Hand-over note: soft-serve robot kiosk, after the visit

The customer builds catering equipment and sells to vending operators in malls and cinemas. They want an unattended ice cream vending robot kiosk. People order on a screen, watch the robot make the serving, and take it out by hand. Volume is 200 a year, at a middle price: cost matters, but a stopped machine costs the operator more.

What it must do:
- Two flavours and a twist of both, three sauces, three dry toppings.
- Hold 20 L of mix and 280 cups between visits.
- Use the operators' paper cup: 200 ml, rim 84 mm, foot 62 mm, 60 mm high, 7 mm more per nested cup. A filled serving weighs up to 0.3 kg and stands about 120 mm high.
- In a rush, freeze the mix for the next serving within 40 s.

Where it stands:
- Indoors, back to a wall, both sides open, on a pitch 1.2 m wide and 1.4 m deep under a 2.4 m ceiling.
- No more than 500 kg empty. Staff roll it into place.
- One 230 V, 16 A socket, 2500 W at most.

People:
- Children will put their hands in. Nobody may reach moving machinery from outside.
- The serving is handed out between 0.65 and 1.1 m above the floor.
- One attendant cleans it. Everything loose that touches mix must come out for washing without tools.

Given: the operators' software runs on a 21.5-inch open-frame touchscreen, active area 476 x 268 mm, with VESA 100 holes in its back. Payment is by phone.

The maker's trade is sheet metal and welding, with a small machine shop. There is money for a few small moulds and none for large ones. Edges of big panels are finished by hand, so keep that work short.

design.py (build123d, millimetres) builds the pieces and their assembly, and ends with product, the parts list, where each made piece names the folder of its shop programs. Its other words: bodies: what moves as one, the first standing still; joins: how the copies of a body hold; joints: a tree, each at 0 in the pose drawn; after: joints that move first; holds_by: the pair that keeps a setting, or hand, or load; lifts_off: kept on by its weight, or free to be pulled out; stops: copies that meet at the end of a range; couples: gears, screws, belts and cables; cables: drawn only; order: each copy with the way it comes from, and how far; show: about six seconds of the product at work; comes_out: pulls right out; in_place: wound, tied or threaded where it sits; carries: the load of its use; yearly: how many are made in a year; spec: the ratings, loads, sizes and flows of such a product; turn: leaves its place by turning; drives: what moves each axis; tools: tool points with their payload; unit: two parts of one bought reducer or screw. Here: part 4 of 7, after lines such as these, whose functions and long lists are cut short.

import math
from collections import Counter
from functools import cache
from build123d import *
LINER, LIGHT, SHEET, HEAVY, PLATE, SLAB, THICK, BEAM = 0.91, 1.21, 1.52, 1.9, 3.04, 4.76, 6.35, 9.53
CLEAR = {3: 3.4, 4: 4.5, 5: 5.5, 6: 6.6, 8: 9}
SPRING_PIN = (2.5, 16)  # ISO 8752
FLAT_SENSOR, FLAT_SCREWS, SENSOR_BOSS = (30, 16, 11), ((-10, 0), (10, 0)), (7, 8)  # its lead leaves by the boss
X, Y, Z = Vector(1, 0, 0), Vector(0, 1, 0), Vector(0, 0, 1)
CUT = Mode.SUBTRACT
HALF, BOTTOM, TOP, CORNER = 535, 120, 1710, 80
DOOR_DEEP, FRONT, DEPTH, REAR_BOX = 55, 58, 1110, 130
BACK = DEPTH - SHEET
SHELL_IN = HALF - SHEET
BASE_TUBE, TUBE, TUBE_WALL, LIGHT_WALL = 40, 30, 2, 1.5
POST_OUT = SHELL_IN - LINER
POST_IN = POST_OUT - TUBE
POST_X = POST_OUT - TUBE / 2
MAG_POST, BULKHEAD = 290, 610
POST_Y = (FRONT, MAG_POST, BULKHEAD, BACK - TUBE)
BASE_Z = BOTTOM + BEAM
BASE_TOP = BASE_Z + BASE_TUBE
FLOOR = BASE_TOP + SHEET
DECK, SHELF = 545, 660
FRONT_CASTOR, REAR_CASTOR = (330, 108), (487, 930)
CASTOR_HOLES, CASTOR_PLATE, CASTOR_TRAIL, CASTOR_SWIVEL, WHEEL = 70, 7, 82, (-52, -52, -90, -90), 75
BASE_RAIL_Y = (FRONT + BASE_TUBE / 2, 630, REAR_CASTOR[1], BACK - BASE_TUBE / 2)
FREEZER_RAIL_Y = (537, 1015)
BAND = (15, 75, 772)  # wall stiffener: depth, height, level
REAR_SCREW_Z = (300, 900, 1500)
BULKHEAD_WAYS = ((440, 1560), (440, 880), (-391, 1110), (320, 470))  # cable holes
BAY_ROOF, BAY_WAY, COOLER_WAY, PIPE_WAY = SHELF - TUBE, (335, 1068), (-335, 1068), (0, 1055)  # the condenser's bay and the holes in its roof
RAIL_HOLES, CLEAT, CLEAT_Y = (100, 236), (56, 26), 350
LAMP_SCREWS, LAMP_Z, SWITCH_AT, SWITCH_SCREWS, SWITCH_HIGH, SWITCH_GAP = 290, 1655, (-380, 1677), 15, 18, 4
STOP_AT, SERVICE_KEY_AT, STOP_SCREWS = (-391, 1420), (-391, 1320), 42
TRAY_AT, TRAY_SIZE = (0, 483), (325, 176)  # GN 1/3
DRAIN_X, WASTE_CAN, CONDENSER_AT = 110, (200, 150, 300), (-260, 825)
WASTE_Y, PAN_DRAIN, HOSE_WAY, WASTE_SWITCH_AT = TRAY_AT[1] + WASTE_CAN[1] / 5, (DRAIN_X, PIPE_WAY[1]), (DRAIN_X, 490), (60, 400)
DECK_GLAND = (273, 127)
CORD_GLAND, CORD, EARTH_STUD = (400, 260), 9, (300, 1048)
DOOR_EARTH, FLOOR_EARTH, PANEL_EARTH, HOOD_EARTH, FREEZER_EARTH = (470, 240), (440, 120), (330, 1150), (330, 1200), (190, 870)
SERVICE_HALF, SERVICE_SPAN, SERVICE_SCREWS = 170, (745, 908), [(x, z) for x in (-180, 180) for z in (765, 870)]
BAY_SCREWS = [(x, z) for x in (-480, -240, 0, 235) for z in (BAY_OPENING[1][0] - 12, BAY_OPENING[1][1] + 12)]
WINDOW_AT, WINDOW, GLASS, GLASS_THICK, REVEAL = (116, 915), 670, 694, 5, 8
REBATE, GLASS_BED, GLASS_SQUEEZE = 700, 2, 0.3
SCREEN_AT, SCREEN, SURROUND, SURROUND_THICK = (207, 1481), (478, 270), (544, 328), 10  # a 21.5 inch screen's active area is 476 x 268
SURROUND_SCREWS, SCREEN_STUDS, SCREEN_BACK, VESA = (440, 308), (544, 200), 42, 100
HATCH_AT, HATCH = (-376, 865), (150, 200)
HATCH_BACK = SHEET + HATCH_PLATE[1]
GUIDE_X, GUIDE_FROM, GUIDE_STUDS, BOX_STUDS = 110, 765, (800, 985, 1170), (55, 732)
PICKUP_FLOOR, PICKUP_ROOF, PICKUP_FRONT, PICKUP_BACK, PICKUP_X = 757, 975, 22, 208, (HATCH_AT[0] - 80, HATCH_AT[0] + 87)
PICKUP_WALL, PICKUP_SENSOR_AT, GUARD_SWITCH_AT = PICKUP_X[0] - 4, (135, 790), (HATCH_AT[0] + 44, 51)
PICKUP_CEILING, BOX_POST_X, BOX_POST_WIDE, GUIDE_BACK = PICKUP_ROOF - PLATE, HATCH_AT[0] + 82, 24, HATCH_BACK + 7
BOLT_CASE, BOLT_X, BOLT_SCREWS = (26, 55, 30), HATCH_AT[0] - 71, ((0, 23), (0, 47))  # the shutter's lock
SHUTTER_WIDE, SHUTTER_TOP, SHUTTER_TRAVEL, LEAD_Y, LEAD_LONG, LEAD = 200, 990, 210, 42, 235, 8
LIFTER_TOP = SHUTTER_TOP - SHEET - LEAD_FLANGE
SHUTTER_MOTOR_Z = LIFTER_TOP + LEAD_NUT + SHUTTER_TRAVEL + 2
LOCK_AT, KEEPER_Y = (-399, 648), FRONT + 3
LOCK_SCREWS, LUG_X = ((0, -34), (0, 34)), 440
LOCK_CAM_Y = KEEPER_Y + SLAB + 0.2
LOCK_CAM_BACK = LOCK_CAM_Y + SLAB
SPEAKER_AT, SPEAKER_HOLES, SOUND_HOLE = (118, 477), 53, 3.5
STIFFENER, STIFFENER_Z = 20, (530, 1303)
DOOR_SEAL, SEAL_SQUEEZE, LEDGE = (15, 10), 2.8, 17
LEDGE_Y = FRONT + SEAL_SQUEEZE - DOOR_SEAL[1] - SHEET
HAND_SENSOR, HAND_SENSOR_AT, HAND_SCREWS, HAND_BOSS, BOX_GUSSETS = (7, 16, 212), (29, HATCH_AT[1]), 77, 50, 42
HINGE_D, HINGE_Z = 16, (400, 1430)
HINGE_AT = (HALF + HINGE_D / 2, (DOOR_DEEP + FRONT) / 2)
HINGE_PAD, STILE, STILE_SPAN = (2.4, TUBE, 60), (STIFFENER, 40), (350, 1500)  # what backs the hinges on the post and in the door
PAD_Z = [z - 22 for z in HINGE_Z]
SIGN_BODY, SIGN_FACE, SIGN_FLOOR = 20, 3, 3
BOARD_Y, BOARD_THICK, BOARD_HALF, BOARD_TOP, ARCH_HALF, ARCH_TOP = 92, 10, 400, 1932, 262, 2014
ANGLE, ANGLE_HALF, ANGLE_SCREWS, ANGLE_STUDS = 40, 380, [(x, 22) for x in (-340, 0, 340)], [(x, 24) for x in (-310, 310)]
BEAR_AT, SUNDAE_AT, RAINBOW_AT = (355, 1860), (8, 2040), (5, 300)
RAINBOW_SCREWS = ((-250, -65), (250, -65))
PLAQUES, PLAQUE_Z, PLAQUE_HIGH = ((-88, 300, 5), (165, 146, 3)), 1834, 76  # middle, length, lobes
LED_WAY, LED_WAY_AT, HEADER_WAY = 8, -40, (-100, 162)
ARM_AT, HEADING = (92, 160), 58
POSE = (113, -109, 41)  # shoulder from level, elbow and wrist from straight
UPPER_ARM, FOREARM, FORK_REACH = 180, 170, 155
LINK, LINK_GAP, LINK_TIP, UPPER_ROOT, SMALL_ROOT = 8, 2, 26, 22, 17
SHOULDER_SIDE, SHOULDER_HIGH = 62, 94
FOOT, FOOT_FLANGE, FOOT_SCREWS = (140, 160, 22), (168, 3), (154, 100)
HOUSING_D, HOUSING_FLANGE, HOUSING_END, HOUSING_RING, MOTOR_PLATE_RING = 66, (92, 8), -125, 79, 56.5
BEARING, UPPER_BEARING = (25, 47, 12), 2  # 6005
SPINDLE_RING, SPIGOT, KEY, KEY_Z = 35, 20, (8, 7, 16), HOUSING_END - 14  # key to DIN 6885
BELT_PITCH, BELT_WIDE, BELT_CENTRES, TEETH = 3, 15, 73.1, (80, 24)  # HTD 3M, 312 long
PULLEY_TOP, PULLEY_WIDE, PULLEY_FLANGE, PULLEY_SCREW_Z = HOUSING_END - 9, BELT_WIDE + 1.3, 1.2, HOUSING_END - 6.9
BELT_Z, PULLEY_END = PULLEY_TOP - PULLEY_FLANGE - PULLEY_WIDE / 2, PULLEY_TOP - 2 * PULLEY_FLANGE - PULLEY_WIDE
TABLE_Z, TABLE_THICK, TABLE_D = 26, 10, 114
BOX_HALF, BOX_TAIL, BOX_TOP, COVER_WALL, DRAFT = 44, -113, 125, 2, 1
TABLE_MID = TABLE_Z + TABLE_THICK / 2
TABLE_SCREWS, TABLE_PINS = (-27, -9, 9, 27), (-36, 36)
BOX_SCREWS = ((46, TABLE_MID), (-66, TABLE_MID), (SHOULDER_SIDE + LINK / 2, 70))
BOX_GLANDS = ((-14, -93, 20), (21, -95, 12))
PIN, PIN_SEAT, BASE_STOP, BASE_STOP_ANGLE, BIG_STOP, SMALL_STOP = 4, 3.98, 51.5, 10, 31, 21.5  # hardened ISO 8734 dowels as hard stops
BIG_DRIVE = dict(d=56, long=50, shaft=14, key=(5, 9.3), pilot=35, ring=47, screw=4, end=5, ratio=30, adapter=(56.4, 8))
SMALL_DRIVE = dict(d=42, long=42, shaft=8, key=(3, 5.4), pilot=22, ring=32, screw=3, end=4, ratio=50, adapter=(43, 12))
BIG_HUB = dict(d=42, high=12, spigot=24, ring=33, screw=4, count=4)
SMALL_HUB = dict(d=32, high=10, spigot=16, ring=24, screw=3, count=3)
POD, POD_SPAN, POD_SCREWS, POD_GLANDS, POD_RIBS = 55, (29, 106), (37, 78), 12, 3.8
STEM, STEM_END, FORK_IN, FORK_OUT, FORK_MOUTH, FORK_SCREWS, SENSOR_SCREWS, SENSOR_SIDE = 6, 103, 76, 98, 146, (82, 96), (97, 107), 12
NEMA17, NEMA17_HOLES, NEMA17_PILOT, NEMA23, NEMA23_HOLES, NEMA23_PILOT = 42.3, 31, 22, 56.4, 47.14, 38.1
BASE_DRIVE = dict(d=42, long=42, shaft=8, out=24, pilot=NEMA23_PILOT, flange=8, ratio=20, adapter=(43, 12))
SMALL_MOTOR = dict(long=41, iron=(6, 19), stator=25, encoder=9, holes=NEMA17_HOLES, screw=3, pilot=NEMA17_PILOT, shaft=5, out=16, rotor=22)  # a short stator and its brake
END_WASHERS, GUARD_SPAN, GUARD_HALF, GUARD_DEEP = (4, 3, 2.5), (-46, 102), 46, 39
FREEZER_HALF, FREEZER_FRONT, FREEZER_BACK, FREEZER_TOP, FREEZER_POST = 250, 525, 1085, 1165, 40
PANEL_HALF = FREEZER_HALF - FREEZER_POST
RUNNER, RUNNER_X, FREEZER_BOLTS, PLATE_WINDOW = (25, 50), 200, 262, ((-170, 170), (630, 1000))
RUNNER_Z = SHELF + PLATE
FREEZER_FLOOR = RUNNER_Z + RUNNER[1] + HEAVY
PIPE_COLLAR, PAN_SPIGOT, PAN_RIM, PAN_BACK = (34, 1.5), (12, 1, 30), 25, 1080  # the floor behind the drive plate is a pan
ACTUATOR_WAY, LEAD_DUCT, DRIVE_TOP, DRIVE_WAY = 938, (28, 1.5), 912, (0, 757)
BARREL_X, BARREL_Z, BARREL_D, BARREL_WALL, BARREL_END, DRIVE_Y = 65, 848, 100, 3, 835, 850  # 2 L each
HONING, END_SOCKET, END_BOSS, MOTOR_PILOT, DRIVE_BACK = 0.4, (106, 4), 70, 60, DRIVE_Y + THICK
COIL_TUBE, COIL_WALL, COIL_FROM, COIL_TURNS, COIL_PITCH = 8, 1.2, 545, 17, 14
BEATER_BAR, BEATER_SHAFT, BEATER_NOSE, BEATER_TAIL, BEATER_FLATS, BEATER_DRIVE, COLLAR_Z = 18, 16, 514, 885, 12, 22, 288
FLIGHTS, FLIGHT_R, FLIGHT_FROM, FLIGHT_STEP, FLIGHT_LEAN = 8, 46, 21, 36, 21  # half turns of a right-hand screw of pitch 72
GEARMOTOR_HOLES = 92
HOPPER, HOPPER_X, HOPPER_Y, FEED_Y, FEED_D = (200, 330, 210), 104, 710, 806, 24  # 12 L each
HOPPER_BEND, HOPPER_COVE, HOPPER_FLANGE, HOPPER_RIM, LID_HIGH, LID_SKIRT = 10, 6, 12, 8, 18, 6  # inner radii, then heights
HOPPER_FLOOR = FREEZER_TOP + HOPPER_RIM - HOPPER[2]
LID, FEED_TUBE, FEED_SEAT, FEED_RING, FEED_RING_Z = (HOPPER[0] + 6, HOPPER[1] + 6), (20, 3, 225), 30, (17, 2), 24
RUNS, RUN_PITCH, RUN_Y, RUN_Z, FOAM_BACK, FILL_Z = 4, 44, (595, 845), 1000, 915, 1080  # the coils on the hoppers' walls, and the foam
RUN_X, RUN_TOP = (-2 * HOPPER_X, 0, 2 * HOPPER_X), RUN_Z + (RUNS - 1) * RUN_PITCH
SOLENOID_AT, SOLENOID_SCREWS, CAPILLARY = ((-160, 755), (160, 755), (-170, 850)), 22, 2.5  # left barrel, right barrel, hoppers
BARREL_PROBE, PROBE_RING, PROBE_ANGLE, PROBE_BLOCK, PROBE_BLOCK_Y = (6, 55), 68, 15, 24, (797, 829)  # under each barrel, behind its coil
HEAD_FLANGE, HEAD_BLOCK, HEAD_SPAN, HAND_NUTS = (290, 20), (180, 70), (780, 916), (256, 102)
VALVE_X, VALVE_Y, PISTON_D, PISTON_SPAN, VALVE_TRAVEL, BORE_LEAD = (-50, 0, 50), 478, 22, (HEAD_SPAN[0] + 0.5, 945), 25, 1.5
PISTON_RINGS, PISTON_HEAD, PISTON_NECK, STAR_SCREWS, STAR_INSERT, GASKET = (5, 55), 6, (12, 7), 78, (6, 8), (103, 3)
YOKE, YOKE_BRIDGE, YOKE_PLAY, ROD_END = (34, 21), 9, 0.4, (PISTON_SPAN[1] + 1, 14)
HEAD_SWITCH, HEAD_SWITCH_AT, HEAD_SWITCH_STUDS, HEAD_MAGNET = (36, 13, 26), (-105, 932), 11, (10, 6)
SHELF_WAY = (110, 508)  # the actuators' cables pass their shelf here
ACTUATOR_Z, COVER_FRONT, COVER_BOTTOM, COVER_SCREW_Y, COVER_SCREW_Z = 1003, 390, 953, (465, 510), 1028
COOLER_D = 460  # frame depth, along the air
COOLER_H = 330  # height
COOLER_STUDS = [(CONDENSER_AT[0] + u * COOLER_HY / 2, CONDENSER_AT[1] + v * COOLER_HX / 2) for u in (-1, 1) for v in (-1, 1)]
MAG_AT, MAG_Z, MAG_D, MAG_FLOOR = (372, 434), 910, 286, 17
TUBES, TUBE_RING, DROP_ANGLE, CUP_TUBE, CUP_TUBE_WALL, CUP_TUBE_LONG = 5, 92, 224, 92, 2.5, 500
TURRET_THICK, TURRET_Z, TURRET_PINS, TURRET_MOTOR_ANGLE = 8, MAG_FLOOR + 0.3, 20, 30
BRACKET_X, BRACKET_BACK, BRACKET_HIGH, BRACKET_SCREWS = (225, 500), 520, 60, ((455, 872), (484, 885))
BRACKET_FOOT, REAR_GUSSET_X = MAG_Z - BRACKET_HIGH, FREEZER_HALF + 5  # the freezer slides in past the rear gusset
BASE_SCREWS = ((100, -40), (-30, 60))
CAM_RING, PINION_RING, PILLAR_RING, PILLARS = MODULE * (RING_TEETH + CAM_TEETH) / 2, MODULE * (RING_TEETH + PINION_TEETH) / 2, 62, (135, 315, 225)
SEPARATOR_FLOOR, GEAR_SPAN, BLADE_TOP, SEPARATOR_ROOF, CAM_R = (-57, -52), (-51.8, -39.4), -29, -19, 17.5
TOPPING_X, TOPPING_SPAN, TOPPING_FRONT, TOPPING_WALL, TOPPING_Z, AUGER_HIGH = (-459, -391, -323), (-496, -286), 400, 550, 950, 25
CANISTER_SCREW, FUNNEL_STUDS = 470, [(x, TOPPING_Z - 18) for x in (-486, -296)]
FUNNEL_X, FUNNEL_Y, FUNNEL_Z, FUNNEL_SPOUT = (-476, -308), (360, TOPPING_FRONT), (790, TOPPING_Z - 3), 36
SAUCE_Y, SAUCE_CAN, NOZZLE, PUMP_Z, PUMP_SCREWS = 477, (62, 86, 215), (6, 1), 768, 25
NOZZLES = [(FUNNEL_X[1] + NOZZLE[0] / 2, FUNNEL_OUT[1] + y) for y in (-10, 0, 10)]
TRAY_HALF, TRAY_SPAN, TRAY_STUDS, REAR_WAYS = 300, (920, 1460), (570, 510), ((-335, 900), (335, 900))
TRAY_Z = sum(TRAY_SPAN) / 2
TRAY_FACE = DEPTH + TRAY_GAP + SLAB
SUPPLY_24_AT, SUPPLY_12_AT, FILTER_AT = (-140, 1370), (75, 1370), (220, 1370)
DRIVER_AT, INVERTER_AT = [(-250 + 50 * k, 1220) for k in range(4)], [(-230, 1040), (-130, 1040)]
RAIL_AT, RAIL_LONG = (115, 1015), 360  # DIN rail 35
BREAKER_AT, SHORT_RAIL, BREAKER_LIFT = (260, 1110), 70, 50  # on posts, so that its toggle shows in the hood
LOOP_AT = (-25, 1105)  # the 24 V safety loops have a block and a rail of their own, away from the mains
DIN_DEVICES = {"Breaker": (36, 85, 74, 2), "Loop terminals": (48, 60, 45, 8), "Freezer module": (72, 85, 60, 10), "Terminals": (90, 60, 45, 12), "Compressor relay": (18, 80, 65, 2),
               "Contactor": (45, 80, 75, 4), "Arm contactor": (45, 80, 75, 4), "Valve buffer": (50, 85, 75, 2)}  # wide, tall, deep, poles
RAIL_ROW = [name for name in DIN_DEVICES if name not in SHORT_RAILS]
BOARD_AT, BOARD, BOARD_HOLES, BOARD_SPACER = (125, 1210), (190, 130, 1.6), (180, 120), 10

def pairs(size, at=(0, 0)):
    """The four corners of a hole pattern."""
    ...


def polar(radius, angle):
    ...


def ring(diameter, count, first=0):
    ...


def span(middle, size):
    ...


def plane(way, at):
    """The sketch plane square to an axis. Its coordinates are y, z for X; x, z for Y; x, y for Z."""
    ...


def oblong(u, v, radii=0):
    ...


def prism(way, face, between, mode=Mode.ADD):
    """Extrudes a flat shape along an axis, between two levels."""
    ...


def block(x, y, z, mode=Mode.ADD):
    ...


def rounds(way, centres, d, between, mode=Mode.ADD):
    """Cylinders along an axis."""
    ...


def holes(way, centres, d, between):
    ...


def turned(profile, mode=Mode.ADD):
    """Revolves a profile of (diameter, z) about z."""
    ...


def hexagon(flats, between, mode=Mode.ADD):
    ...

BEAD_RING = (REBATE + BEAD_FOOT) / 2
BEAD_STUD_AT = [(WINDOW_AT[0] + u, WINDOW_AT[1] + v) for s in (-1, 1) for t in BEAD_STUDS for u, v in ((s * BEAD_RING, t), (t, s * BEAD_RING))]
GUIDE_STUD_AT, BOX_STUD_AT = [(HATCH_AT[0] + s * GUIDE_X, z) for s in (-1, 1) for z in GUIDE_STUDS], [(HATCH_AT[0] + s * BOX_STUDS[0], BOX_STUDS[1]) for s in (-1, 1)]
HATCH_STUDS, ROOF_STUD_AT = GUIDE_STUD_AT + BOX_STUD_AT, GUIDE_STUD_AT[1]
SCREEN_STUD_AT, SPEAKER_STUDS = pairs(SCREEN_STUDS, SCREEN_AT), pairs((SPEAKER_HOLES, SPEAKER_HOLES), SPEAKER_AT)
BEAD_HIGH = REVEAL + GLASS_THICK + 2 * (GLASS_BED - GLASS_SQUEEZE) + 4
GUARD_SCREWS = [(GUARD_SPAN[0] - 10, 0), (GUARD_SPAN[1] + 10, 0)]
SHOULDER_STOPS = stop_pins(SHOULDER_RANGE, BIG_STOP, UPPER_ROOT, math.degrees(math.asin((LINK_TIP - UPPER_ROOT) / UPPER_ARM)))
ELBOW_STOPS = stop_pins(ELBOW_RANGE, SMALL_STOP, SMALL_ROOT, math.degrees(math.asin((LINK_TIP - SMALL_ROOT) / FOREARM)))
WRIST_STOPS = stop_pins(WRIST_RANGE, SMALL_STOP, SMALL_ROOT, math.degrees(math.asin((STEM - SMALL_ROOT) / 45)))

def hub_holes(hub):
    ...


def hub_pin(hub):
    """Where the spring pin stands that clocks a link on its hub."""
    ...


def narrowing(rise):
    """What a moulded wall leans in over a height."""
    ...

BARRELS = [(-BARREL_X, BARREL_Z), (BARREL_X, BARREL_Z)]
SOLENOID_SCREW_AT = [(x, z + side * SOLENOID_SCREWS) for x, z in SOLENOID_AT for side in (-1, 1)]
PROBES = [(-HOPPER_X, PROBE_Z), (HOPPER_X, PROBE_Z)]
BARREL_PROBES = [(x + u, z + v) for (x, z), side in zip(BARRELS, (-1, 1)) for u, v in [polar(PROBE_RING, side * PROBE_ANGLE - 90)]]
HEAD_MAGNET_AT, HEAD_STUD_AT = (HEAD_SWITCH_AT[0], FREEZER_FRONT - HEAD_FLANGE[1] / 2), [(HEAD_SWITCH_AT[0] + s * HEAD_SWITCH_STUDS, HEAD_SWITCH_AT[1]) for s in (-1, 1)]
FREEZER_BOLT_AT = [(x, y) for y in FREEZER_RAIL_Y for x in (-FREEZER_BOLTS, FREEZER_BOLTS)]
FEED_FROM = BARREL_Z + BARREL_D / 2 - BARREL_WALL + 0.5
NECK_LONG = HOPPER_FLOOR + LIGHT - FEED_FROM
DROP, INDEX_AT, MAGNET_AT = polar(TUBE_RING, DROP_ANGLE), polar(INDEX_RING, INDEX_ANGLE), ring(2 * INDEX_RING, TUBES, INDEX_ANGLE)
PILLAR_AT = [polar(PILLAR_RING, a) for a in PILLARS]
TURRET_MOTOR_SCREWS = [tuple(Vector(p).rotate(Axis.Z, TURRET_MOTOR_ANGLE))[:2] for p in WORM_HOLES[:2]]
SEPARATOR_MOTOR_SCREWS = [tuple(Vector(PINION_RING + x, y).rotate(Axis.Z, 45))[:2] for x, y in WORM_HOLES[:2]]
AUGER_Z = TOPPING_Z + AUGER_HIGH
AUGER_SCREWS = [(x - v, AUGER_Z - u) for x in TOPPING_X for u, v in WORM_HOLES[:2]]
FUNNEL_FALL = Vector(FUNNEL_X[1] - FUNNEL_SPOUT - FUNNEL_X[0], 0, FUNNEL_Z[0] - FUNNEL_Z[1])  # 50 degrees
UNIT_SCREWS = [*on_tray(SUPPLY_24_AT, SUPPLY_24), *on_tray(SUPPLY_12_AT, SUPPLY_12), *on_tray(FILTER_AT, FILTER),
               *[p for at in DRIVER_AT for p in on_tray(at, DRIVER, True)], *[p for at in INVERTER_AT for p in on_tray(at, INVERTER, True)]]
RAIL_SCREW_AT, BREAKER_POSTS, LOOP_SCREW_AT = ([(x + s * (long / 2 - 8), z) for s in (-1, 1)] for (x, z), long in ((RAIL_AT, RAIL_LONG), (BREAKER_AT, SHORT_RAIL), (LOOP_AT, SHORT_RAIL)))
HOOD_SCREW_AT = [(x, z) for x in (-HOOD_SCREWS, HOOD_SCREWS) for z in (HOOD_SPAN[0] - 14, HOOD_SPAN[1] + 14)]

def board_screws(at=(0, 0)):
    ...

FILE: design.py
def make_standoff():
    with BuildPart() as part:
        hexagon(7, (0, BREAKER_LIFT))
        rounds(Z, [(0, 0)], 4, (-5, 0))
        holes(Z, [(0, 0)], 4, (BREAKER_LIFT - 8, BREAKER_LIFT))
    return part.part


def make_din_device(wide, tall, deep, poles):
    """A device that clips on a DIN rail 35."""
    with BuildPart() as part:
        block(span(0, wide), span(0, tall), (5.5, 0.65 * deep))
        block(span(0, wide), span(0, tall / 2), (7.5, deep))
        block(span(0, wide), (-17.5, 17.5), (6.5, 7.5), CUT)
        block(span(0, wide), (-16, 16), (0, 7.5), CUT)
        holes(Z, [((k + 0.5) * wide / poles - wide / 2, s * 0.38 * tall) for k in range(poles) for s in (-1, 1)], 5, (0.65 * deep - 6, deep))
    return part.part


def make_control_board():
    with BuildPart() as part:
        block(span(0, BOARD[0]), span(0, BOARD[1]), (0, BOARD[2]))
        holes(Z, board_screws(), 3.2, (0, BOARD[2]))
    return part.part


def make_stop_box():
    with BuildPart() as part:
        prism(Z, oblong((-34, 34), (-34, 34), 6), (0, 52))
        prism(Z, oblong(span(0, 2 * STOP_SCREWS + 14), (-10, 10), 4), (0, 3))
        holes(Z, [(-STOP_SCREWS, 0), (STOP_SCREWS, 0)], 4.5, (0, 3))
    return part.part


def make_stop_head():
    with BuildPart() as part:
        turned([(0, 52), (29.5, 52), (29.5, 63), (18, 63), (18, 72), (40, 72), (40, 84), (28, 91), (0, 91)])
    return part.part


def make_service_key():
    with BuildPart() as part:
        rounds(Z, [(0, 0)], 29.5, (52, 63))
        prism(X, oblong(span(0, 22), (63, 88), (0, 0, 8, 8)), span(0, 2.5))
    return part.part


def make_door_switch():
    with BuildPart() as part:
        prism(Z, oblong(span(0, 2 * SWITCH_SCREWS + 12), (-11, 11), 3), (0, 3))
        block((-9, 9), (-11, 11), (0, SWITCH_HIGH))
        holes(Z, [(-SWITCH_SCREWS, 0), (SWITCH_SCREWS, 0)], CLEAR[3], (0, 3))
    return part.part


# ================================================================ Where the copies stand
def facing(at, z, x=None):
    return Plane(at, x_dir=x, z_dir=z).location


def heads(way, points, level, frame=Location()):
    """Places on a face, each with its z along way."""
    face = plane(Vector(*map(abs, way)), level)
    return [frame * facing(face.from_local_coords(p), way) for p in points]


def mirrored(points):
    return [(-x, y) for x, y in points]


def copies(name, piece):
    return [place * piece for place in AT[name]]


SIDES, IN_PLACE = (-1, 1), [Location()]
CASTORS = [Pos(s * x, y) for x, y in (FRONT_CASTOR, REAR_CASTOR) for s in SIDES]
SWIVELS = [c * Rot(0, 0, angle) for c, angle in zip(CASTORS, CASTOR_SWIVEL)]
WHEELS = [s * Pos(CASTOR_TRAIL, 0, WHEEL / 2) * Rot(90, 0, 0) for s in SWIVELS]
COOLER = Pos(*CONDENSER_AT, FLOOR) * Rot(0, 0, -90)
COOLER_FAN_AT = COOLER * Pos(0, 100 - COOLER_D / 2, COOLER_H / 2 + 10) * Rot(90, 0, 0)
PANE = Pos(WINDOW_AT[0], SHEET + REVEAL + GLASS_BED - GLASS_SQUEEZE, WINDOW_AT[1])
BEADS = [Pos(WINDOW_AT[0], SHEET, WINDOW_AT[1]) * Rot(0, 90 * k, 0) * Pos(BEAD_RING, 0, 0) for k in range(4)]
SCREEN_FRAME, SPEAKER, LOCK = Pos(SCREEN_AT[0], 0, SCREEN_AT[1]), facing((SPEAKER_AT[0], SHEET, SPEAKER_AT[1]), Y, X), facing((LOCK_AT[0], 0, LOCK_AT[1]), Y, X)
LEAD_MOTOR, LEAD_NUT_AT = Pos(HATCH_AT[0], LEAD_Y, SHUTTER_MOTOR_Z), Pos(HATCH_AT[0], LEAD_Y, LIFTER_TOP)
RAINBOW_SIGN, HEADER_ANGLE = facing((RAINBOW_AT[0], 0, RAINBOW_AT[1]), -Y, X), Pos(0, BOARD_Y + BOARD_THICK, TOP)
LEFT_BEAR, RIGHT_BEAR, SUNDAE_SIGN = (facing((x, BOARD_Y, z), -Y, X) for x, z in ((-BEAR_AT[0], BEAR_AT[1]), BEAR_AT, SUNDAE_AT))

FOOT_FRAME = Pos(*ARM_AT, DECK)
BASE_GEAR = FOOT_FRAME * Pos(BELT_CENTRES, 0, HOUSING_END)
BASE_MOTOR = BASE_GEAR * Pos(0, 0, BASE_DRIVE["long"])
ARM = FOOT_FRAME * Rot(0, 0, HEADING)
SHOULDER = ARM * facing((0, SHOULDER_SIDE, SHOULDER_HIGH), -Y, X)
UPPER = SHOULDER * Pos(0, 0, -LINK - LINK_GAP) * Rot(0, 0, POSE[0])
ELBOW = UPPER * Pos(UPPER_ARM, 0, 0)
FORE = ELBOW * Pos(0, 0, -LINK - LINK_GAP) * Rot(0, 0, POSE[1])
WRIST = FORE * Pos(FOREARM, 0, 0)
HAND = WRIST * Pos(0, 0, -LINK - LINK_GAP) * Rot(0, 0, POSE[2])
FORK = HAND * facing((FORK_REACH, STEM, -LINK / 2), Y, X)
SENSOR = FORK * Pos(sum(SENSOR_SCREWS) / 2 - FORK_REACH, -SENSOR_SIDE, 0)
PODS = [ELBOW, WRIST * Rot(0, 0, 180)]
SHOULDER_MOTOR, JOINT_MOTORS = SHOULDER * Pos(0, 0, BIG_DRIVE["long"]), [pod * Pos(0, 0, SMALL_DRIVE["long"]) for pod in PODS]
BIG_END, SMALL_END = -LINK - BIG_HUB["high"], -LINK - SMALL_HUB["high"]

BARREL_FRAMES = [facing((x, FREEZER_FRONT, z), Y, X) for x, z in BARRELS]
GEARMOTORS = [b * Pos(0, 0, DRIVE_BACK - FREEZER_FRONT) for b in BARREL_FRAMES]
BLADES = [b * Pos(0, 0, k * FLIGHT_STEP) * Rot(0, 0, 180 * k) for b in BARREL_FRAMES for k in range(2)]
FEED_TUBES = [Pos(x, FEED_Y, FEED_FROM + NECK_LONG - FEED_SEAT) for x, _ in BARRELS]
PROBE_BLOCKS = [Pos(x, 0, z) * Rot(0, 90 - s * PROBE_ANGLE, 0) for (x, z), s in zip(BARRELS, SIDES)]
SOLENOIDS = [facing((x, DRIVE_BACK, z), Y, Z) for x, z in SOLENOID_AT]
LIDS = [Pos(s * HOPPER_X, HOPPER_Y, FREEZER_TOP + HOPPER_RIM - LID_SKIRT) for s in SIDES]
PISTONS, ACTUATORS = ([Pos(x, VALVE_Y, z) for x in VALVE_X] for z in (PISTON_SPAN[0], ACTUATOR_Z))
YOKES, HEAD_SWITCH_FRAME = [Pos(x, VALVE_Y, PISTON_SPAN[1]) for x in VALVE_X], Pos(HEAD_SWITCH_AT[0], FREEZER_FRONT, HEAD_SWITCH_AT[1])

MAGAZINE = Pos(*MAG_AT, MAG_Z)
TURRET_HUB, SEPARATOR = MAGAZINE * Rot(0, 0, TURRET_MOTOR_ANGLE), MAGAZINE * Pos(DROP)
CUP_TUBES = [MAGAZINE * Pos(p) for p in ring(2 * TUBE_RING, TUBES, DROP_ANGLE)]
CAMS, PINION = [SEPARATOR * Rot(0, 0, 90 * k) * Pos(CAM_RING, 0, 0) for k in range(4)], SEPARATOR * Rot(0, 0, 45) * Pos(PINION_RING, 0, 0)
AUGERS = [facing((x, TOPPING_WALL, AUGER_Z), -Y, -Z) for x in TOPPING_X]
AUGER_MOTORS = [a * Pos(0, 0, -HEAVY) for a in AUGERS]


def tray_place(at, x=X, lift=0):
    return facing((at[0], TRAY_FACE + lift, at[1]), Y, x)


def on_rail(name):
    """The devices stand in a row from the rail's left end, 3 apart."""
    return [DIN_RAIL * Pos(sum(DIN_DEVICES[n][0] + 3 for n in RAIL_ROW[:RAIL_ROW.index(name)]) + DIN_DEVICES[name][0] / 2 + 12 - RAIL_LONG / 2, 0, 0)]


DIN_RAIL, BREAKER = tray_place(RAIL_AT), tray_place(BREAKER_AT, lift=BREAKER_LIFT)
EARTH_POINTS = [facing((DOOR_EARTH[0], SHEET, DOOR_EARTH[1]), Y, X), Pos(*FLOOR_EARTH, FLOOR), facing((PANEL_EARTH[0], DEPTH, PANEL_EARTH[1]), Y, X),
                facing((HOOD_EARTH[0], DEPTH + REAR_BOX - SHEET, HOOD_EARTH[1]), -Y, X), facing((FREEZER_EARTH[0], DRIVE_BACK + 1, FREEZER_EARTH[1]), Y, -Z)]  # where the tags lie
PLUG_AT = (CORD_GLAND[0] - 300, 1200, 18.5)
HAND_SENSOR_FRAME = Pos(PICKUP_WALL + SHEET, *HAND_SENSOR_AT)
RECEIVER, SHUTTER_LOCK = Pos(BOX_POST_X, *HAND_SENSOR_AT) * Rot(0, 180, 0), Pos(BOLT_X, PICKUP_FRONT, PICKUP_ROOF)
PICKUP_SENSOR, GUARD_SWITCH = facing((PICKUP_WALL + SHEET, *PICKUP_SENSOR_AT), X, Y), facing((*GUARD_SWITCH_AT, PICKUP_ROOF), Z, Y)
WASTE_SWITCH = facing((WASTE_SWITCH_AT[0], BULKHEAD, WASTE_SWITCH_AT[1]), -Y, X)
STOP_BOX, SERVICE_BOX = (facing((x, BULKHEAD, z), -Y, X) for x, z in (STOP_AT, SERVICE_KEY_AT))

AT = {
    # Frame and shell
    "Front castor beam": [Pos(0, FRONT_CASTOR[1], BOTTOM)],
    "Rear castor beam": [Pos(0, REAR_CASTOR[1], BOTTOM)],
    "Base side": [facing((s * (SHELL_IN - BASE_TUBE / 2), FRONT, BASE_Z + BASE_TUBE / 2), Y, X) for s in SIDES],
    "Base rail": [facing((BASE_TUBE - SHELL_IN, y, BASE_Z + BASE_TUBE / 2), X, Y) for y in BASE_RAIL_Y],
    "Floor": IN_PLACE,
    "Post": [Pos(s * POST_X, y + TUBE / 2, BASE_TOP) for y in POST_Y[:3] for s in SIDES],
    "Rear post": [Pos(s * POST_X, BACK - TUBE / 2, BASE_TOP) for s in SIDES],
    "Cross rail": [facing((-POST_IN, y + TUBE / 2, DECK - SHEET - TUBE / 2), X, Y) for y in POST_Y[:2]],
    "Deck": IN_PLACE,
    "Arm pad": [Pos(*ARM_AT, DECK - SHEET)],
    "Gland plate": [Pos(*DECK_GLAND, DECK), facing((CORD_GLAND[0], BACK - SLAB, CORD_GLAND[1]), Y, X)],
    "Front side rail": [facing((s * POST_X, POST_Y[0] + TUBE, SHELF - TUBE / 2), Y, X) for s in SIDES],
    "Middle side rail": [facing((s * POST_X, POST_Y[1] + TUBE, top - TUBE / 2), Y, X) for s, top in ((-1, SHELF), (1, SHELF), (1, BRACKET_FOOT))],  # the third carries the rear gusset
    "Rear side rail": [facing((s * POST_X, POST_Y[2] + TUBE, SHELF - TUBE / 2), Y, X) for s in SIDES],
    "Rail cleat": [Pos(POST_IN, CLEAT_Y, SHELF - TUBE / 2)],
    "Freezer rail": [facing((-POST_IN, y, SHELF - TUBE / 2), X, -Z) for y in FREEZER_RAIL_Y],
    "Wall band": [facing((s * (POST_OUT - BAND[0] / 2), FRONT + TUBE, BAND[2]), Y, X) for s in SIDES],
    "Bulkhead": IN_PLACE,
    "Bay roof": IN_PLACE,
    "Liner": [Pos(-SHELL_IN, 0, 0), Pos(POST_OUT, 0, 0)],
    "Roof rib": [Pos(0, y, 0) for y in (*POST_Y[:3], BACK - PLATE)],
    "Left shell": IN_PLACE,
    "Right shell": IN_PLACE,
    "Air duct": IN_PLACE,
    "Upper gusset": [Pos(0, MAG_POST, 0)],
    "Lower gusset": [Pos(POST_IN, MAG_POST, BRACKET_FOOT)],
    "Rear gusset": [Pos(POST_IN, BRACKET_BACK - SHEET / 2, BRACKET_FOOT)],
    "Lock keeper": IN_PLACE,
    "Topping cheek": [Pos(TOPPING_SPAN[0] - HEAVY, 0, 0), Pos(TOPPING_SPAN[1], 0, 0)],
    "Topping shelf": IN_PLACE,
    "Auger wall": IN_PLACE,
    "Hinge pad": [Pos(POST_OUT + HINGE_PAD[0] / 2, FRONT + TUBE / 2, z) for z in PAD_Z],
    "Hinge pin half": [Pos(*HINGE_AT, z) for z in HINGE_Z],
    "Castor plate": CASTORS,
    "Castor fork": SWIVELS,
    "Castor wheel": WHEELS,
    "Castor bolt, thread lock": [p for c in CASTORS for p in heads(-Z, pairs((CASTOR_HOLES, CASTOR_HOLES)), BOTTOM - CASTOR_PLATE, c)],
    "Floor stud": heads(Z, COOLER_STUDS + [EARTH_STUD], BASE_TOP),
    "Cooler frame": [COOLER],
    "Cooler fan": [COOLER],
    "Compressor": [COOLER],
    "Cooler pipes": [COOLER],
    "Cooler nut": heads(Z, COOLER_STUDS, FLOOR + 2),
    "Air filter": IN_PLACE,
    "Earth stud": [at * Pos(0, 0, -SHEET) for at in EARTH_POINTS[:4]],
    "Freezer earth stud": [EARTH_POINTS[4] * Pos(0, 0, -1)],
    "Earth tag": [Pos(*EARTH_STUD, FLOOR)] + EARTH_POINTS,
    "Earth nut": [Pos(*EARTH_STUD, FLOOR + 0.8)] + [at * Pos(0, 0, 0.8) for at in EARTH_POINTS],
    "Waste can": [Pos(DRAIN_X, WASTE_Y, FLOOR)],
    "Waste switch": [WASTE_SWITCH],
    "Waste switch screw": heads(-Z, FLAT_SCREWS, -SHEET, WASTE_SWITCH),
    "Drip tray": [Pos(*TRAY_AT, DECK)],
    "Lamp": [Pos(0, MAG_POST, LAMP_Z)],
    "Lamp screw": heads(-Y, [(s * LAMP_SCREWS, LAMP_Z) for s in SIDES], MAG_POST - 3),
    "Door switch": [facing((SWITCH_AT[0], FRONT, SWITCH_AT[1]), -Y, X)],
    "Door switch screw": heads(-Y, [(SWITCH_AT[0] + s * SWITCH_SCREWS, SWITCH_AT[1]) for s in SIDES], FRONT - 3),
    "Stop box": [STOP_BOX],
    "Stop head": [STOP_BOX],
    "Service box": [SERVICE_BOX],
    "Service key": [SERVICE_BOX],
    "Stop box screw": [p for box in (STOP_BOX, SERVICE_BOX) for p in heads(Z, [(s * STOP_SCREWS, 0) for s in SIDES], 3, box)],
    # Header
    "Header stud": heads(Z, ANGLE_STUDS, -SHEET, HEADER_ANGLE),
    "Header angle": [HEADER_ANGLE],
    "Header nut": heads(Z, ANGLE_STUDS, 3, HEADER_ANGLE),
    "Header board": IN_PLACE,
    "Header screw": heads(Y, ANGLE_SCREWS, 3, HEADER_ANGLE),
    "Left bear body": [LEFT_BEAR],
    "Right bear body": [RIGHT_BEAR],
    "Sundae body": [SUNDAE_SIGN],
    "Left bear face": [LEFT_BEAR * Pos(0, 0, SIGN_BODY)],
    "Right bear face": [RIGHT_BEAR * Pos(0, 0, SIGN_BODY + SIGN_FACE) * Rot(0, 180, 0)],
    "Sundae face": [SUNDAE_SIGN * Pos(0, 0, SIGN_BODY)],
    "Long plaque": [facing((PLAQUES[0][0], BOARD_Y, PLAQUE_Z), -Y, X)],
    "Short plaque": [facing((PLAQUES[1][0], BOARD_Y, PLAQUE_Z), -Y, X)],
    "LED panel": [sign * Pos(0, 0, SIGN_FLOOR) for sign in (LEFT_BEAR, RIGHT_BEAR, SUNDAE_SIGN, RAINBOW_SIGN)],
    # Door
    "Door face": IN_PLACE,
    "Door rim": [Pos(0, (SHEET + DOOR_DEEP) / 2, 0) * Rot(0, 0, a) for a in (0, 180)],
    "Top ledge": [Pos(0, LEDGE_Y, 0)],
    "Side ledge": [Pos(s * (SHELL_IN - LEDGE / 2), LEDGE_Y, 0) for s in SIDES],
    "Bottom ledge": [Pos(0, LEDGE_Y, 0)],
    "Door seal": IN_PLACE,
    "Door stile": [Pos(SHELL_IN - STILE[0] / 2, SHEET + STILE[1] / 2, STILE_SPAN[0])],
    "Door stiffener": [facing((0.5 - SHELL_IN, SHEET + STIFFENER / 2, z), X, Y) for z in STIFFENER_Z],
    "Door lug": [Pos(s * LUG_X, 0, 0) for s in SIDES],
    "Switch target": [Pos(SWITCH_AT[0], 0, SWITCH_AT[1])],
    "Hinge socket half": [Pos(*HINGE_AT, z) for z in HINGE_Z],
    "Shutter bracket": [Pos(HATCH_AT[0], 0, SHUTTER_MOTOR_Z)],
    "Bead stud": heads(Y, BEAD_STUD_AT, 0),
    "Hatch stud": heads(Y, HATCH_STUDS, 0),
    "Screen stud": heads(Y, SCREEN_STUD_AT, 0),
    "Speaker stud": heads(Y, SPEAKER_STUDS, 0),
    "Window reveal": [Pos(WINDOW_AT[0], SHEET, WINDOW_AT[1])],
    "Window": [PANE],
    "Window gasket": [PANE],
    "Glazing bead": BEADS,
    "Bead nut": heads(Y, BEAD_STUD_AT, SHEET + BEAD_HIGH),
    "Screen surround": [SCREEN_FRAME],
    "Surround screw": heads(Y, pairs(SURROUND_SCREWS, SCREEN_AT), SHEET),
    "Screen case": [SCREEN_FRAME],
    "Screen glass": [SCREEN_FRAME],
    "Screen gasket": [SCREEN_FRAME],
    "Screen nut": heads(Y, SCREEN_STUD_AT, 8),
    "Computer": [SCREEN_FRAME * Pos(0, SCREEN_BACK, 0)],
    "Computer screw": heads(Y, pairs((VESA, VESA), SCREEN_AT), SCREEN_BACK + 3),
    "Speaker": [SPEAKER],
    "Speaker nut": heads(Y, SPEAKER_STUDS, SHEET + 3),
    "Lock body": [LOCK],
    "Lock spindle": [LOCK],
    "Lock nut": [LOCK * Pos(0, 0, SHEET)],
    "Lock body screw, thread lock": heads(Z, LOCK_SCREWS, SHEET, LOCK),
    "Lock cam": [LOCK * Pos(0, 0, LOCK_CAM_Y)],
    "Cam washer": [LOCK * Pos(0, 0, LOCK_CAM_BACK)],  # it bridges the cam's square hole

    "Lock screw, thread lock": [LOCK * Pos(0, 0, LOCK_CAM_BACK + END_WASHERS[1])],
    "Hatch plate": IN_PLACE,
    "Pickup box": IN_PLACE,
    "Box post": IN_PLACE,
    "Box roof": IN_PLACE,
    "Box gusset": [Pos(HATCH_AT[0] + s * BOX_GUSSETS, 0, 0) for s in SIDES],
    "Wing guide": IN_PLACE,
    "Hand sensor": [HAND_SENSOR_FRAME],
    "Hand sensor screw": heads(-X, [(0, s * HAND_SCREWS) for s in SIDES], -SHEET, HAND_SENSOR_FRAME),
    "Hand receiver": [RECEIVER],
    "Receiver screw": heads(-X, [(0, s * HAND_SCREWS) for s in SIDES], -PLATE, RECEIVER),
    "Pickup sensor": [PICKUP_SENSOR],
    "Guard switch": [GUARD_SWITCH],
    "Box sensor screw": heads(-Z, FLAT_SCREWS, -SHEET, PICKUP_SENSOR),
    "Shutter lock": [SHUTTER_LOCK],
    "Shutter bolt": [SHUTTER_LOCK],
    "Box roof screw, thread lock": heads(-Z, FLAT_SCREWS, -PLATE, GUARD_SWITCH) + heads(-Z, BOLT_SCREWS, -PLATE, SHUTTER_LOCK),
    "Shutter": IN_PLACE,
    "Shutter wing": IN_PLACE,
    "Wing edge": IN_PLACE,
    "Shutter edge": IN_PLACE,
    "Shutter guide": [Pos(HATCH_AT[0], HATCH_BACK, GUIDE_STUDS[1]) * Rot(0, a, 0) * Pos(GUIDE_X, 0, 0) for a in (180, 0)],
    "Hatch nut": [p for at in GUIDE_STUD_AT for p in heads(Y, [at], GUIDE_BACK + PLATE * (at == ROOF_STUD_AT))] + heads(Y, BOX_STUD_AT, HATCH_BACK + SHEET),
    "Shutter motor": [LEAD_MOTOR],
    "Lead screw": [LEAD_MOTOR],
    "Lead nut": [LEAD_NUT_AT],
    "Lifter": [Pos(HATCH_AT[0], LEAD_Y, 0)],
    "Shutter motor screw, thread lock": heads(-Z, pairs((NEMA17_HOLES, NEMA17_HOLES)), -PLATE, LEAD_MOTOR),
    "Lead nut screw, thread lock": heads(-Z, ring(16, 2), -SHEET, LEAD_NUT_AT),
    "Rainbow body": [RAINBOW_SIGN],
    "Rainbow face": [RAINBOW_SIGN * Pos(0, 0, SIGN_BODY)],
    "Rainbow screw": heads(-Z, RAINBOW_SCREWS, -SHEET, RAINBOW_SIGN),
    # Arm: base axis
    "Foot": [FOOT_FRAME],
    "Foot screw, thread lock": heads(Z, pairs(FOOT_SCREWS), FOOT_FLANGE[1], FOOT_FRAME),
    "Bearing housing": [FOOT_FRAME],
    "Housing screw, thread lock": heads(Z, ring(HOUSING_RING, 4, 45), FOOT[2], FOOT_FRAME),
    "Base stop pin": [FOOT_FRAME * Pos(*polar(BASE_STOP, BASE_STOP_ANGLE), TABLE_Z - 12)],
    "Bearing outer ring": [FOOT_FRAME * Pos(0, 0, z) for z in (UPPER_BEARING, HOUSING_END)],
    "Bearing inner ring": [FOOT_FRAME * Pos(0, 0, z) for z in (UPPER_BEARING, HOUSING_END)],
    "Spindle": [ARM],
    "Bearing spacer": [FOOT_FRAME * Pos(0, 0, HOUSING_END + BEARING[2])],
    "Key": [ARM * Pos(BEARING[0] / 2 - 4, 0, KEY_Z)],
    "Big pulley": [ARM],
    "Spindle washer": [ARM * Pos(0, 0, PULLEY_END - END_WASHERS[0])],
    "Spindle screw, thread lock": heads(-Z, [(0, 0)], PULLEY_END - END_WASHERS[0], ARM),
    "Motor plate": [FOOT_FRAME],
    "Motor plate screw, thread lock": heads(-Z, ring(MOTOR_PLATE_RING, 4, 45), HOUSING_END - SLAB, FOOT_FRAME),
    "Base gearbox": [BASE_GEAR],
    "Base sun": [BASE_MOTOR],
    "Base output": [BASE_GEAR],
    "Base gearbox screw, thread lock": heads(-Z, pairs((NEMA23_HOLES, NEMA23_HOLES)), -SLAB, BASE_GEAR),
    "Base motor": [BASE_MOTOR],
    "Base rotor": [BASE_MOTOR],
    "Base motor screw, thread lock": heads(Z, pairs((NEMA17_HOLES, NEMA17_HOLES)), SMALL_MOTOR["long"], BASE_MOTOR),
    "Small pulley": [FOOT_FRAME * Pos(BELT_CENTRES, 0, 0)],
    "Pulley set screw, thread lock": heads(X, [(0, PULLEY_SCREW_Z)], BELT_CENTRES + 8.5, FOOT_FRAME),
    "Belt": [FOOT_FRAME],
    "Belt guard": [FOOT_FRAME * Pos(0, 0, HOUSING_END - SLAB)],
    "Guard screw": heads(-Z, GUARD_SCREWS, HOUSING_END - SLAB - SHEET, FOOT_FRAME),
    "Turntable": [ARM],
    "Turntable screw, thread lock": heads(Z, ring(SPINDLE_RING, 4, 45), TABLE_Z + TABLE_THICK, ARM),
    "Table pin": [ARM * Pos(SPINDLE_RING / 2, 0, TABLE_Z + SPRING_PIN[1] / 2)] + heads(Y, [(x, TABLE_MID) for x in TABLE_PINS], SHOULDER_SIDE + LINK - 1, ARM),
    "Deck fitting": [Pos(*DECK_GLAND, DECK + SLAB)],
    # Arm: shoulder
    "Shoulder plate": [SHOULDER],
    "Shoulder plate screw, thread lock": heads(Y, [(x, TABLE_MID) for x in TABLE_SCREWS], SHOULDER_SIDE + LINK, ARM),
    "Shoulder gearbox": [SHOULDER],
    "Shoulder sun": [SHOULDER_MOTOR],
    "Shoulder motor": [SHOULDER_MOTOR],
    "Shoulder rotor": [SHOULDER_MOTOR],
    "Shoulder motor screw, thread lock": heads(Z, pairs((NEMA23_HOLES, NEMA23_HOLES)), 5, SHOULDER_MOTOR),
    "Shoulder output": [UPPER],
    "Shoulder gearbox screw, thread lock": heads(-Z, ring(BIG_DRIVE["ring"], 4), 4.2 - LINK, SHOULDER),
    "Stop pin": [at * Pos(*p, -14) for at, stops in ((SHOULDER, SHOULDER_STOPS), (ELBOW, ELBOW_STOPS), (WRIST, WRIST_STOPS)) for p in stops],
    "Base cover": [ARM],
    "Base cover screw": [p for s in SIDES for y, z in BOX_SCREWS for p in heads(s * X, [(y, z)], s * (BOX_HALF - narrowing(z - TABLE_Z)), ARM)],
    "Base cover fitting": [ARM * Pos(*BOX_GLANDS[0][:2], BOX_TOP)],
    "Small fitting": [ARM * Pos(*BOX_GLANDS[1][:2], BOX_TOP)] + [pod * Pos(s * POD_GLANDS, 0, POD_SPAN[1]) for pod in PODS for s in SIDES],
    "Fitting nut": [ARM * Pos(*BOX_GLANDS[0][:2], BOX_TOP - COVER_WALL)],
    "Small fitting nut": [ARM * Pos(*BOX_GLANDS[1][:2], BOX_TOP - COVER_WALL)] + [pod * Pos(s * POD_GLANDS, 0, POD_SPAN[1] - COVER_WALL) for pod in PODS for s in SIDES],
    "Upper link": [UPPER],
    "Shoulder hub": [UPPER],
    "Shoulder hub screw, thread lock": heads(-Z, hub_holes(BIG_HUB), BIG_END, UPPER),
    "Hub pin": [link * Pos(*hub_pin(hub), -1) for link, hub in ((UPPER, BIG_HUB), (FORE, SMALL_HUB), (HAND, SMALL_HUB))],
    "Shoulder washer": [UPPER * Pos(0, 0, BIG_END - END_WASHERS[1])],
    "Shoulder end screw, thread lock": heads(-Z, [(0, 0)], BIG_END - END_WASHERS[1], UPPER),
    # Arm: elbow and wrist
    "Joint gearbox": PODS,
    "Joint sun": JOINT_MOTORS,
    "Joint motor": JOINT_MOTORS,
    "Joint rotor": JOINT_MOTORS,
    "Tie screw, thread lock": [p for m in JOINT_MOTORS for p in heads(Z, pairs((NEMA17_HOLES, NEMA17_HOLES)), SMALL_MOTOR["long"], m)],
    "Joint output": [FORE, HAND],
    "Joint gearbox screw, thread lock": [p for pod in PODS for p in heads(-Z, ring(SMALL_DRIVE["ring"], 4), 3.2 - LINK, pod)],
    "Motor cover": PODS,
    "Motor cover screw": [p for pod in PODS for z in POD_SCREWS for p in heads(Y, [(0, z)], POD / 2 - narrowing(z - POD_SPAN[0]), pod)],
    "Joint hub": [FORE, HAND],
    "Joint hub screw, thread lock": [p for link in (FORE, HAND) for p in heads(-Z, hub_holes(SMALL_HUB), SMALL_END, link)],
    "Joint washer": [link * Pos(0, 0, SMALL_END - END_WASHERS[2]) for link in (FORE, HAND)],
    "Joint end screw, thread lock": [p for link in (FORE, HAND) for p in heads(-Z, [(0, 0)], SMALL_END - END_WASHERS[2], link)],
    "Forearm": [FORE],
    "Wrist link": [HAND],
    "Cup fork": [FORK],
    "Fork screw, thread lock": heads(Z, [(x - FORK_REACH, 0) for x in FORK_SCREWS], SLAB, FORK),
    "Cup sensor": [SENSOR],
    "Sensor screw": heads(Z, [(x - FORK_REACH, -SENSOR_SIDE) for x in SENSOR_SCREWS], SLAB, FORK),
    # Freezer
    "Freezer plate": IN_PLACE,
    "Plinth strip": IN_PLACE,
    "Runner": [facing((s * RUNNER_X, FREEZER_FRONT + 15, RUNNER_Z + RUNNER[1] / 2), Y, X) for s in SIDES],
    "Freezer floor": IN_PLACE,
    "Pan rim": IN_PLACE,
    "Pipe collar": [Pos(*PIPE_WAY, FREEZER_FLOOR)],
    "Pan spigot": [Pos(*PAN_DRAIN, FREEZER_FLOOR - PAN_SPIGOT[2])],
    "Freezer post": [Pos(s * (FREEZER_HALF - FREEZER_POST / 2), y, FREEZER_FLOOR) for y in (FREEZER_FRONT + FREEZER_POST / 2, FREEZER_BACK - FREEZER_POST / 2) for s in SIDES],
    "Freezer front": IN_PLACE,
    "Freezer side": [Pos(-FREEZER_HALF, 0, 0), Pos(FREEZER_HALF - SHEET, 0, 0)],
    "Freezer top": IN_PLACE,
    "Drive plate": IN_PLACE,
    "Foam wall": IN_PLACE,
    "Lead duct": [facing((0, FREEZER_FRONT + PLATE, ACTUATOR_WAY), Y, X)],
    "Barrel": BARREL_FRAMES,
    "Barrel end": [b * Pos(0, 0, BARREL_END - FREEZER_FRONT) for b in BARREL_FRAMES],
    "Probe block": PROBE_BLOCKS,
    "Barrel probe": heads(Y, BARREL_PROBES, DRIVE_BACK),
    "Shaft seal": [b * Pos(0, 0, COLLAR_Z + PLATE) for b in BARREL_FRAMES],
    "Evaporator coil": [b * Pos(0, 0, COIL_FROM + COIL_TUBE / 2 - FREEZER_FRONT) * Rot(0, 0, 90) for b in BARREL_FRAMES],
    "Insulation": IN_PLACE,
    "Left hopper trough": [Pos(-HOPPER_X, HOPPER_Y, HOPPER_FLOOR)],
    "Right hopper trough": [Pos(HOPPER_X, HOPPER_Y, HOPPER_FLOOR)],
    "Hopper side": [Pos(s * HOPPER_X, HOPPER_Y, HOPPER_FLOOR) * Rot(0, 0, a) for s in SIDES for a in (180, 0)],
    "Feed neck": [Pos(x, FEED_Y, FEED_FROM) for x, _ in BARRELS],
    "Feed tube": FEED_TUBES,
    "Feed ring": [at * Pos(0, 0, FEED_RING_Z) for at in FEED_TUBES],
    "Hopper coil": [facing((x, 0, RUN_Z), -X, Z) for x in RUN_X],
    "Hopper probe": [facing((x, HOPPER_Y + HOPPER[1] / 2, z), Y, X) for x, z in PROBES],
    "Solenoid valve": SOLENOIDS,
    "Solenoid screw": heads(Y, SOLENOID_SCREW_AT, DRIVE_BACK + 2),
    "Hopper lid": LIDS,
    "Lid liner": LIDS,
    "Lid stud": [lid * Pos(0, 0, LID_HIGH) for lid in LIDS],
    "Lid knob": [lid * Pos(0, 0, LID_HIGH + 1) for lid in LIDS],
    "Actuator shelf": IN_PLACE,
    "Door stud": heads(-Y, pairs(HAND_NUTS, (0, BARREL_Z)), FREEZER_FRONT),
    "Head switch stud": heads(-Y, HEAD_STUD_AT, FREEZER_FRONT),
    "Head switch": [HEAD_SWITCH_FRAME],
    "Head switch nut, thread lock": heads(-Y, HEAD_STUD_AT, FREEZER_FRONT - HEAD_SWITCH[1]),
    "Gear motor": GEARMOTORS,
    "Gear motor output": GEARMOTORS,
    "Gear motor screw, thread lock": [p for m in GEARMOTORS for p in heads(Z, pairs((GEARMOTOR_HOLES, GEARMOTOR_HOLES)), 10, m)],
    "Beater shaft": BARREL_FRAMES,
    "Beater collar": [b * Pos(0, 0, COLLAR_Z) for b in BARREL_FRAMES],
    "Flight": [b * Pos(0, 0, FLIGHT_FROM + k * FLIGHT_STEP) * Rot(0, 0, 180 * k) * Rot(FLIGHT_LEAN, 0, 0) for b in BARREL_FRAMES for k in range(FLIGHTS)],
    "Blade bar": BLADES,
    "Scraper": BLADES,
    "Dispensing door": IN_PLACE,
    "Head magnet": [Pos(*HEAD_MAGNET_AT, HEAD_SPAN[1])],
    "Front bush": BARREL_FRAMES,
    "Door gasket": [b * Pos(0, 0, -0.4 * GASKET[1]) for b in BARREL_FRAMES],
    "Hand nut": heads(-Y, pairs(HAND_NUTS, (0, BARREL_Z)), FREEZER_FRONT - HEAD_FLANGE[1]),
    "Piston": PISTONS[::2],
    "Twist piston": PISTONS[1:2],
    "Piston ring": [p * Pos(0, 0, z) for p in PISTONS[::2] for z in PISTON_RINGS] + [PISTONS[1] * Pos(0, 0, PISTON_RINGS[1])],
    "Twist seal": PISTONS[1:2],
    "Star plate": [Pos(0, VALVE_Y, HEAD_SPAN[0])],
    "Star plate insert": heads(Z, [(s * STAR_SCREWS, VALVE_Y) for s in SIDES], HEAD_SPAN[0]),
    "Star plate screw": heads(-Z, [(s * STAR_SCREWS, VALVE_Y) for s in SIDES], HEAD_SPAN[0] - SHEET),
    "Valve actuator": ACTUATORS,
    "Actuator rod": ACTUATORS,
    "Valve yoke": YOKES,
    "Yoke nut, thread lock": [at * Pos(0, 0, YOKE_BRIDGE) for at in YOKES],
    "Actuator screw, thread lock": [p for a in ACTUATORS for p in heads(-Z, pairs((NEMA17_HOLES, NEMA17_HOLES))[:2], -PLATE, a)],
    "Head cover": IN_PLACE,
    "Head cover screw": [p for s in SIDES for p in heads(s * X, [(y, COVER_SCREW_Z) for y in COVER_SCREW_Y], s * PANEL_HALF)],
    "Freezer bolt": heads(Z, FREEZER_BOLT_AT, RUNNER_Z),
    "Freezer nut": heads(-Z, FREEZER_BOLT_AT, SHELF - TUBE_WALL),
    # Cup magazine
    "Magazine bracket": [MAGAZINE],
    "Bracket screw": heads(-Y, BRACKET_SCREWS, MAG_POST - PLATE),
    "Turret motor": [TURRET_HUB * Pos(0, 0, -SHEET)],
    "Turret shaft": [TURRET_HUB * Pos(0, 0, -SHEET)],
    "Turret motor screw": heads(Z, TURRET_MOTOR_SCREWS, 0, MAGAZINE),
    "Turret hub": [TURRET_HUB],
    "Turret pin": [TURRET_HUB * Pos(*p, TURRET_Z + TURRET_THICK - 1) for p in ring(TURRET_PINS, 3, 60)],
    "Hub set screw, thread lock": heads(X, [(0, 8)], 13, TURRET_HUB),
    "Magazine base": [MAGAZINE],
    "Magazine base screw": heads(-Z, BASE_SCREWS, -SHEET, MAGAZINE),
    "Turret plate": [MAGAZINE * Pos(0, 0, TURRET_Z)],
    "Index magnet": [MAGAZINE * Pos(*p, TURRET_Z) for p in MAGNET_AT],
    "Index sensor": [MAGAZINE * Pos(INDEX_AT)],
    "Index sensor nut": heads(-Z, [INDEX_AT], -SHEET, MAGAZINE),
    "Turret top plate": [MAGAZINE * Pos(0, 0, TURRET_Z + CUP_TUBE_LONG - TURRET_THICK)],
    "Cup tube": [t * Pos(0, 0, TURRET_Z) for t in CUP_TUBES],
    "Short cup stack": [CUP_TUBES[0] * Pos(0, 0, MAG_FLOOR)],
    "Tall cup stack": [CUP_TUBES[-1] * Pos(0, 0, MAG_FLOOR)],
    "Cup nest": [SEPARATOR],
    "Separator floor": [SEPARATOR],
    "Separator housing": [SEPARATOR],
    "Ring gear": [SEPARATOR],
    "Separator cam": CAMS,
    "Separator pinion": [PINION],
    "Separator motor": [PINION * Pos(0, 0, SEPARATOR_FLOOR[0])],
    "Separator shaft": [PINION * Pos(0, 0, SEPARATOR_FLOOR[0])],
    "Separator motor screw": heads(Z, SEPARATOR_MOTOR_SCREWS, SEPARATOR_FLOOR[1] - 2.5, SEPARATOR),
    "Separator screw": heads(-Z, PILLAR_AT[:2], SEPARATOR_FLOOR[0], SEPARATOR),
    # Toppings and sauces
    "Canister": [Pos(x, TOPPING_WALL, AUGER_Z) for x in TOPPING_X],
    "Canister lid": [Pos(x, TOPPING_WALL, AUGER_Z) for x in TOPPING_X],
    "Auger": AUGERS,
    "Canister screw": heads(-Z, [(x, CANISTER_SCREW) for x in TOPPING_X], TOPPING_Z - HEAVY),
    "Auger motor": AUGER_MOTORS,
    "Auger shaft": AUGER_MOTORS,
    "Auger motor screw": heads(-Y, AUGER_SCREWS, TOPPING_WALL),
    "Funnel stud": heads(-Y, FUNNEL_STUDS, TOPPING_FRONT + HEAVY),
    "Funnel back": IN_PLACE,
    "Funnel front": IN_PLACE,
    "Funnel slide": [facing((FUNNEL_X[0], FUNNEL_Y[0], FUNNEL_Z[1]), FUNNEL_FALL.cross(Y), FUNNEL_FALL)],
    "Funnel nut": heads(-Y, FUNNEL_STUDS, FUNNEL_Y[1] - SHEET),
    "Nozzle": [Pos(*p, FUNNEL_Z[0] - 14) for p in NOZZLES],
    "Sauce can": [Pos(x, SAUCE_Y, DECK) for x in TOPPING_X],
    "Sauce pump": [facing((x, BULKHEAD, PUMP_Z), -Y, X) for x in TOPPING_X],
    "Pump screw": heads(-Y, [(x + s * PUMP_SCREWS, PUMP_Z) for x in TOPPING_X for s in SIDES], BULKHEAD - 3),
    # Rear panel and electrics
    "Plate grommet": heads(-Y, [(0, ACTUATOR_WAY)], FREEZER_FRONT) + heads(-Y, [(-440, LAMP_Z)], POST_Y[0]) + heads(-Y, [(440, LAMP_Z)], POST_Y[1]) + [Pos(*SHELF_WAY, ACTUATOR_Z)],
    "Roof grommet": [Pos(*HEADER_WAY, TOP)],
    "Sheet grommet": heads(Z, [COOLER_WAY, PAN_DRAIN], BAY_ROOF) + heads(-Y, [HOSE_WAY], BULKHEAD) + heads(Y, [(0, ACTUATOR_WAY)], FOAM_BACK),
    "Roof plug": [Pos(*COOLER_STUDS[0], BAY_ROOF)],
    "Bulkhead grommet": heads(-Y, BULKHEAD_WAYS, BULKHEAD) + [Pos(*PIPE_WAY, BAY_ROOF)],
    "Harness grommet": heads(Y, REAR_WAYS, DEPTH) + [Pos(*BAY_WAY, BAY_ROOF)],
    "Rear panel": IN_PLACE,
    "Rear panel screw": heads(Y, [(s * POST_X, z) for s in SIDES for z in REAR_SCREW_Z], DEPTH),
    "Service cover": IN_PLACE,
    "Service cover screw": heads(Y, SERVICE_SCREWS, DEPTH + SHEET),
    "Bay cover": IN_PLACE,
    "Bay cover screw": heads(Y, BAY_SCREWS, DEPTH + LINER),
    "Mains plug": [facing(PLUG_AT, -X, Y)],
    "Cord gland": [facing((CORD_GLAND[0], DEPTH, CORD_GLAND[1]), Y, X)],
    "Tray stud": heads(Y, pairs(TRAY_STUDS, (0, TRAY_Z)), BACK),
    "Tray washer": heads(Y, pairs(TRAY_STUDS, (0, TRAY_Z)), DEPTH),
    "Electrical tray": IN_PLACE,
    "Tray nut": heads(Y, pairs(TRAY_STUDS, (0, TRAY_Z)), TRAY_FACE),
    "Motion supply": [tray_place(SUPPLY_24_AT)],
    "Logic supply": [tray_place(SUPPLY_12_AT)],
    "Mains filter": [tray_place(FILTER_AT)],
    "Arm driver": [tray_place(at, Z) for at in DRIVER_AT],
    "Beater inverter": [tray_place(at, Z) for at in INVERTER_AT],
    "Unit screw": heads(Y, UNIT_SCREWS + RAIL_SCREW_AT + LOOP_SCREW_AT, TRAY_FACE + 3),
    "DIN rail": [DIN_RAIL],
    "Breaker post": heads(Y, BREAKER_POSTS, TRAY_FACE),
    "Breaker rail": [BREAKER],
    "Breaker rail screw": heads(Y, BREAKER_POSTS, TRAY_FACE + BREAKER_LIFT + 3),
    "Breaker": [BREAKER],
    "Contactor": on_rail("Contactor"),
    "Arm contactor": on_rail("Arm contactor"),
    "Valve buffer": on_rail("Valve buffer"),
    "Freezer module": on_rail("Freezer module"),
    "Compressor relay": on_rail("Compressor relay"),
    "Terminals": on_rail("Terminals"),
    "Loop rail": [tray_place(LOOP_AT)],
    "Loop terminals": [tray_place(LOOP_AT)],
    "Board spacer": heads(Y, board_screws(BOARD_AT), TRAY_FACE),
    "Control board": [tray_place(BOARD_AT, lift=BOARD_SPACER)],
    "Board screw": heads(Y, board_screws(BOARD_AT), TRAY_FACE + BOARD_SPACER + BOARD[2]),
    "Electrical hood": IN_PLACE,
    "Hood screw": heads(Y, HOOD_SCREW_AT, DEPTH + SHEET),
}


# ================================================================ Bill of materials and assembly, in short words
TUBE_STEEL, SHEET_STEEL, STAINLESS, ALUMINIUM, ACETAL = "mild steel S235", "steel DC01", "stainless steel 304", "aluminium 6061-T6", "acetal (POM)"
GREEN, WHITE, BRIGHT, PINK = "#d0d4a2 paint", "#f2f2f8 paint", "stainless steel", "#b0406a plastic"
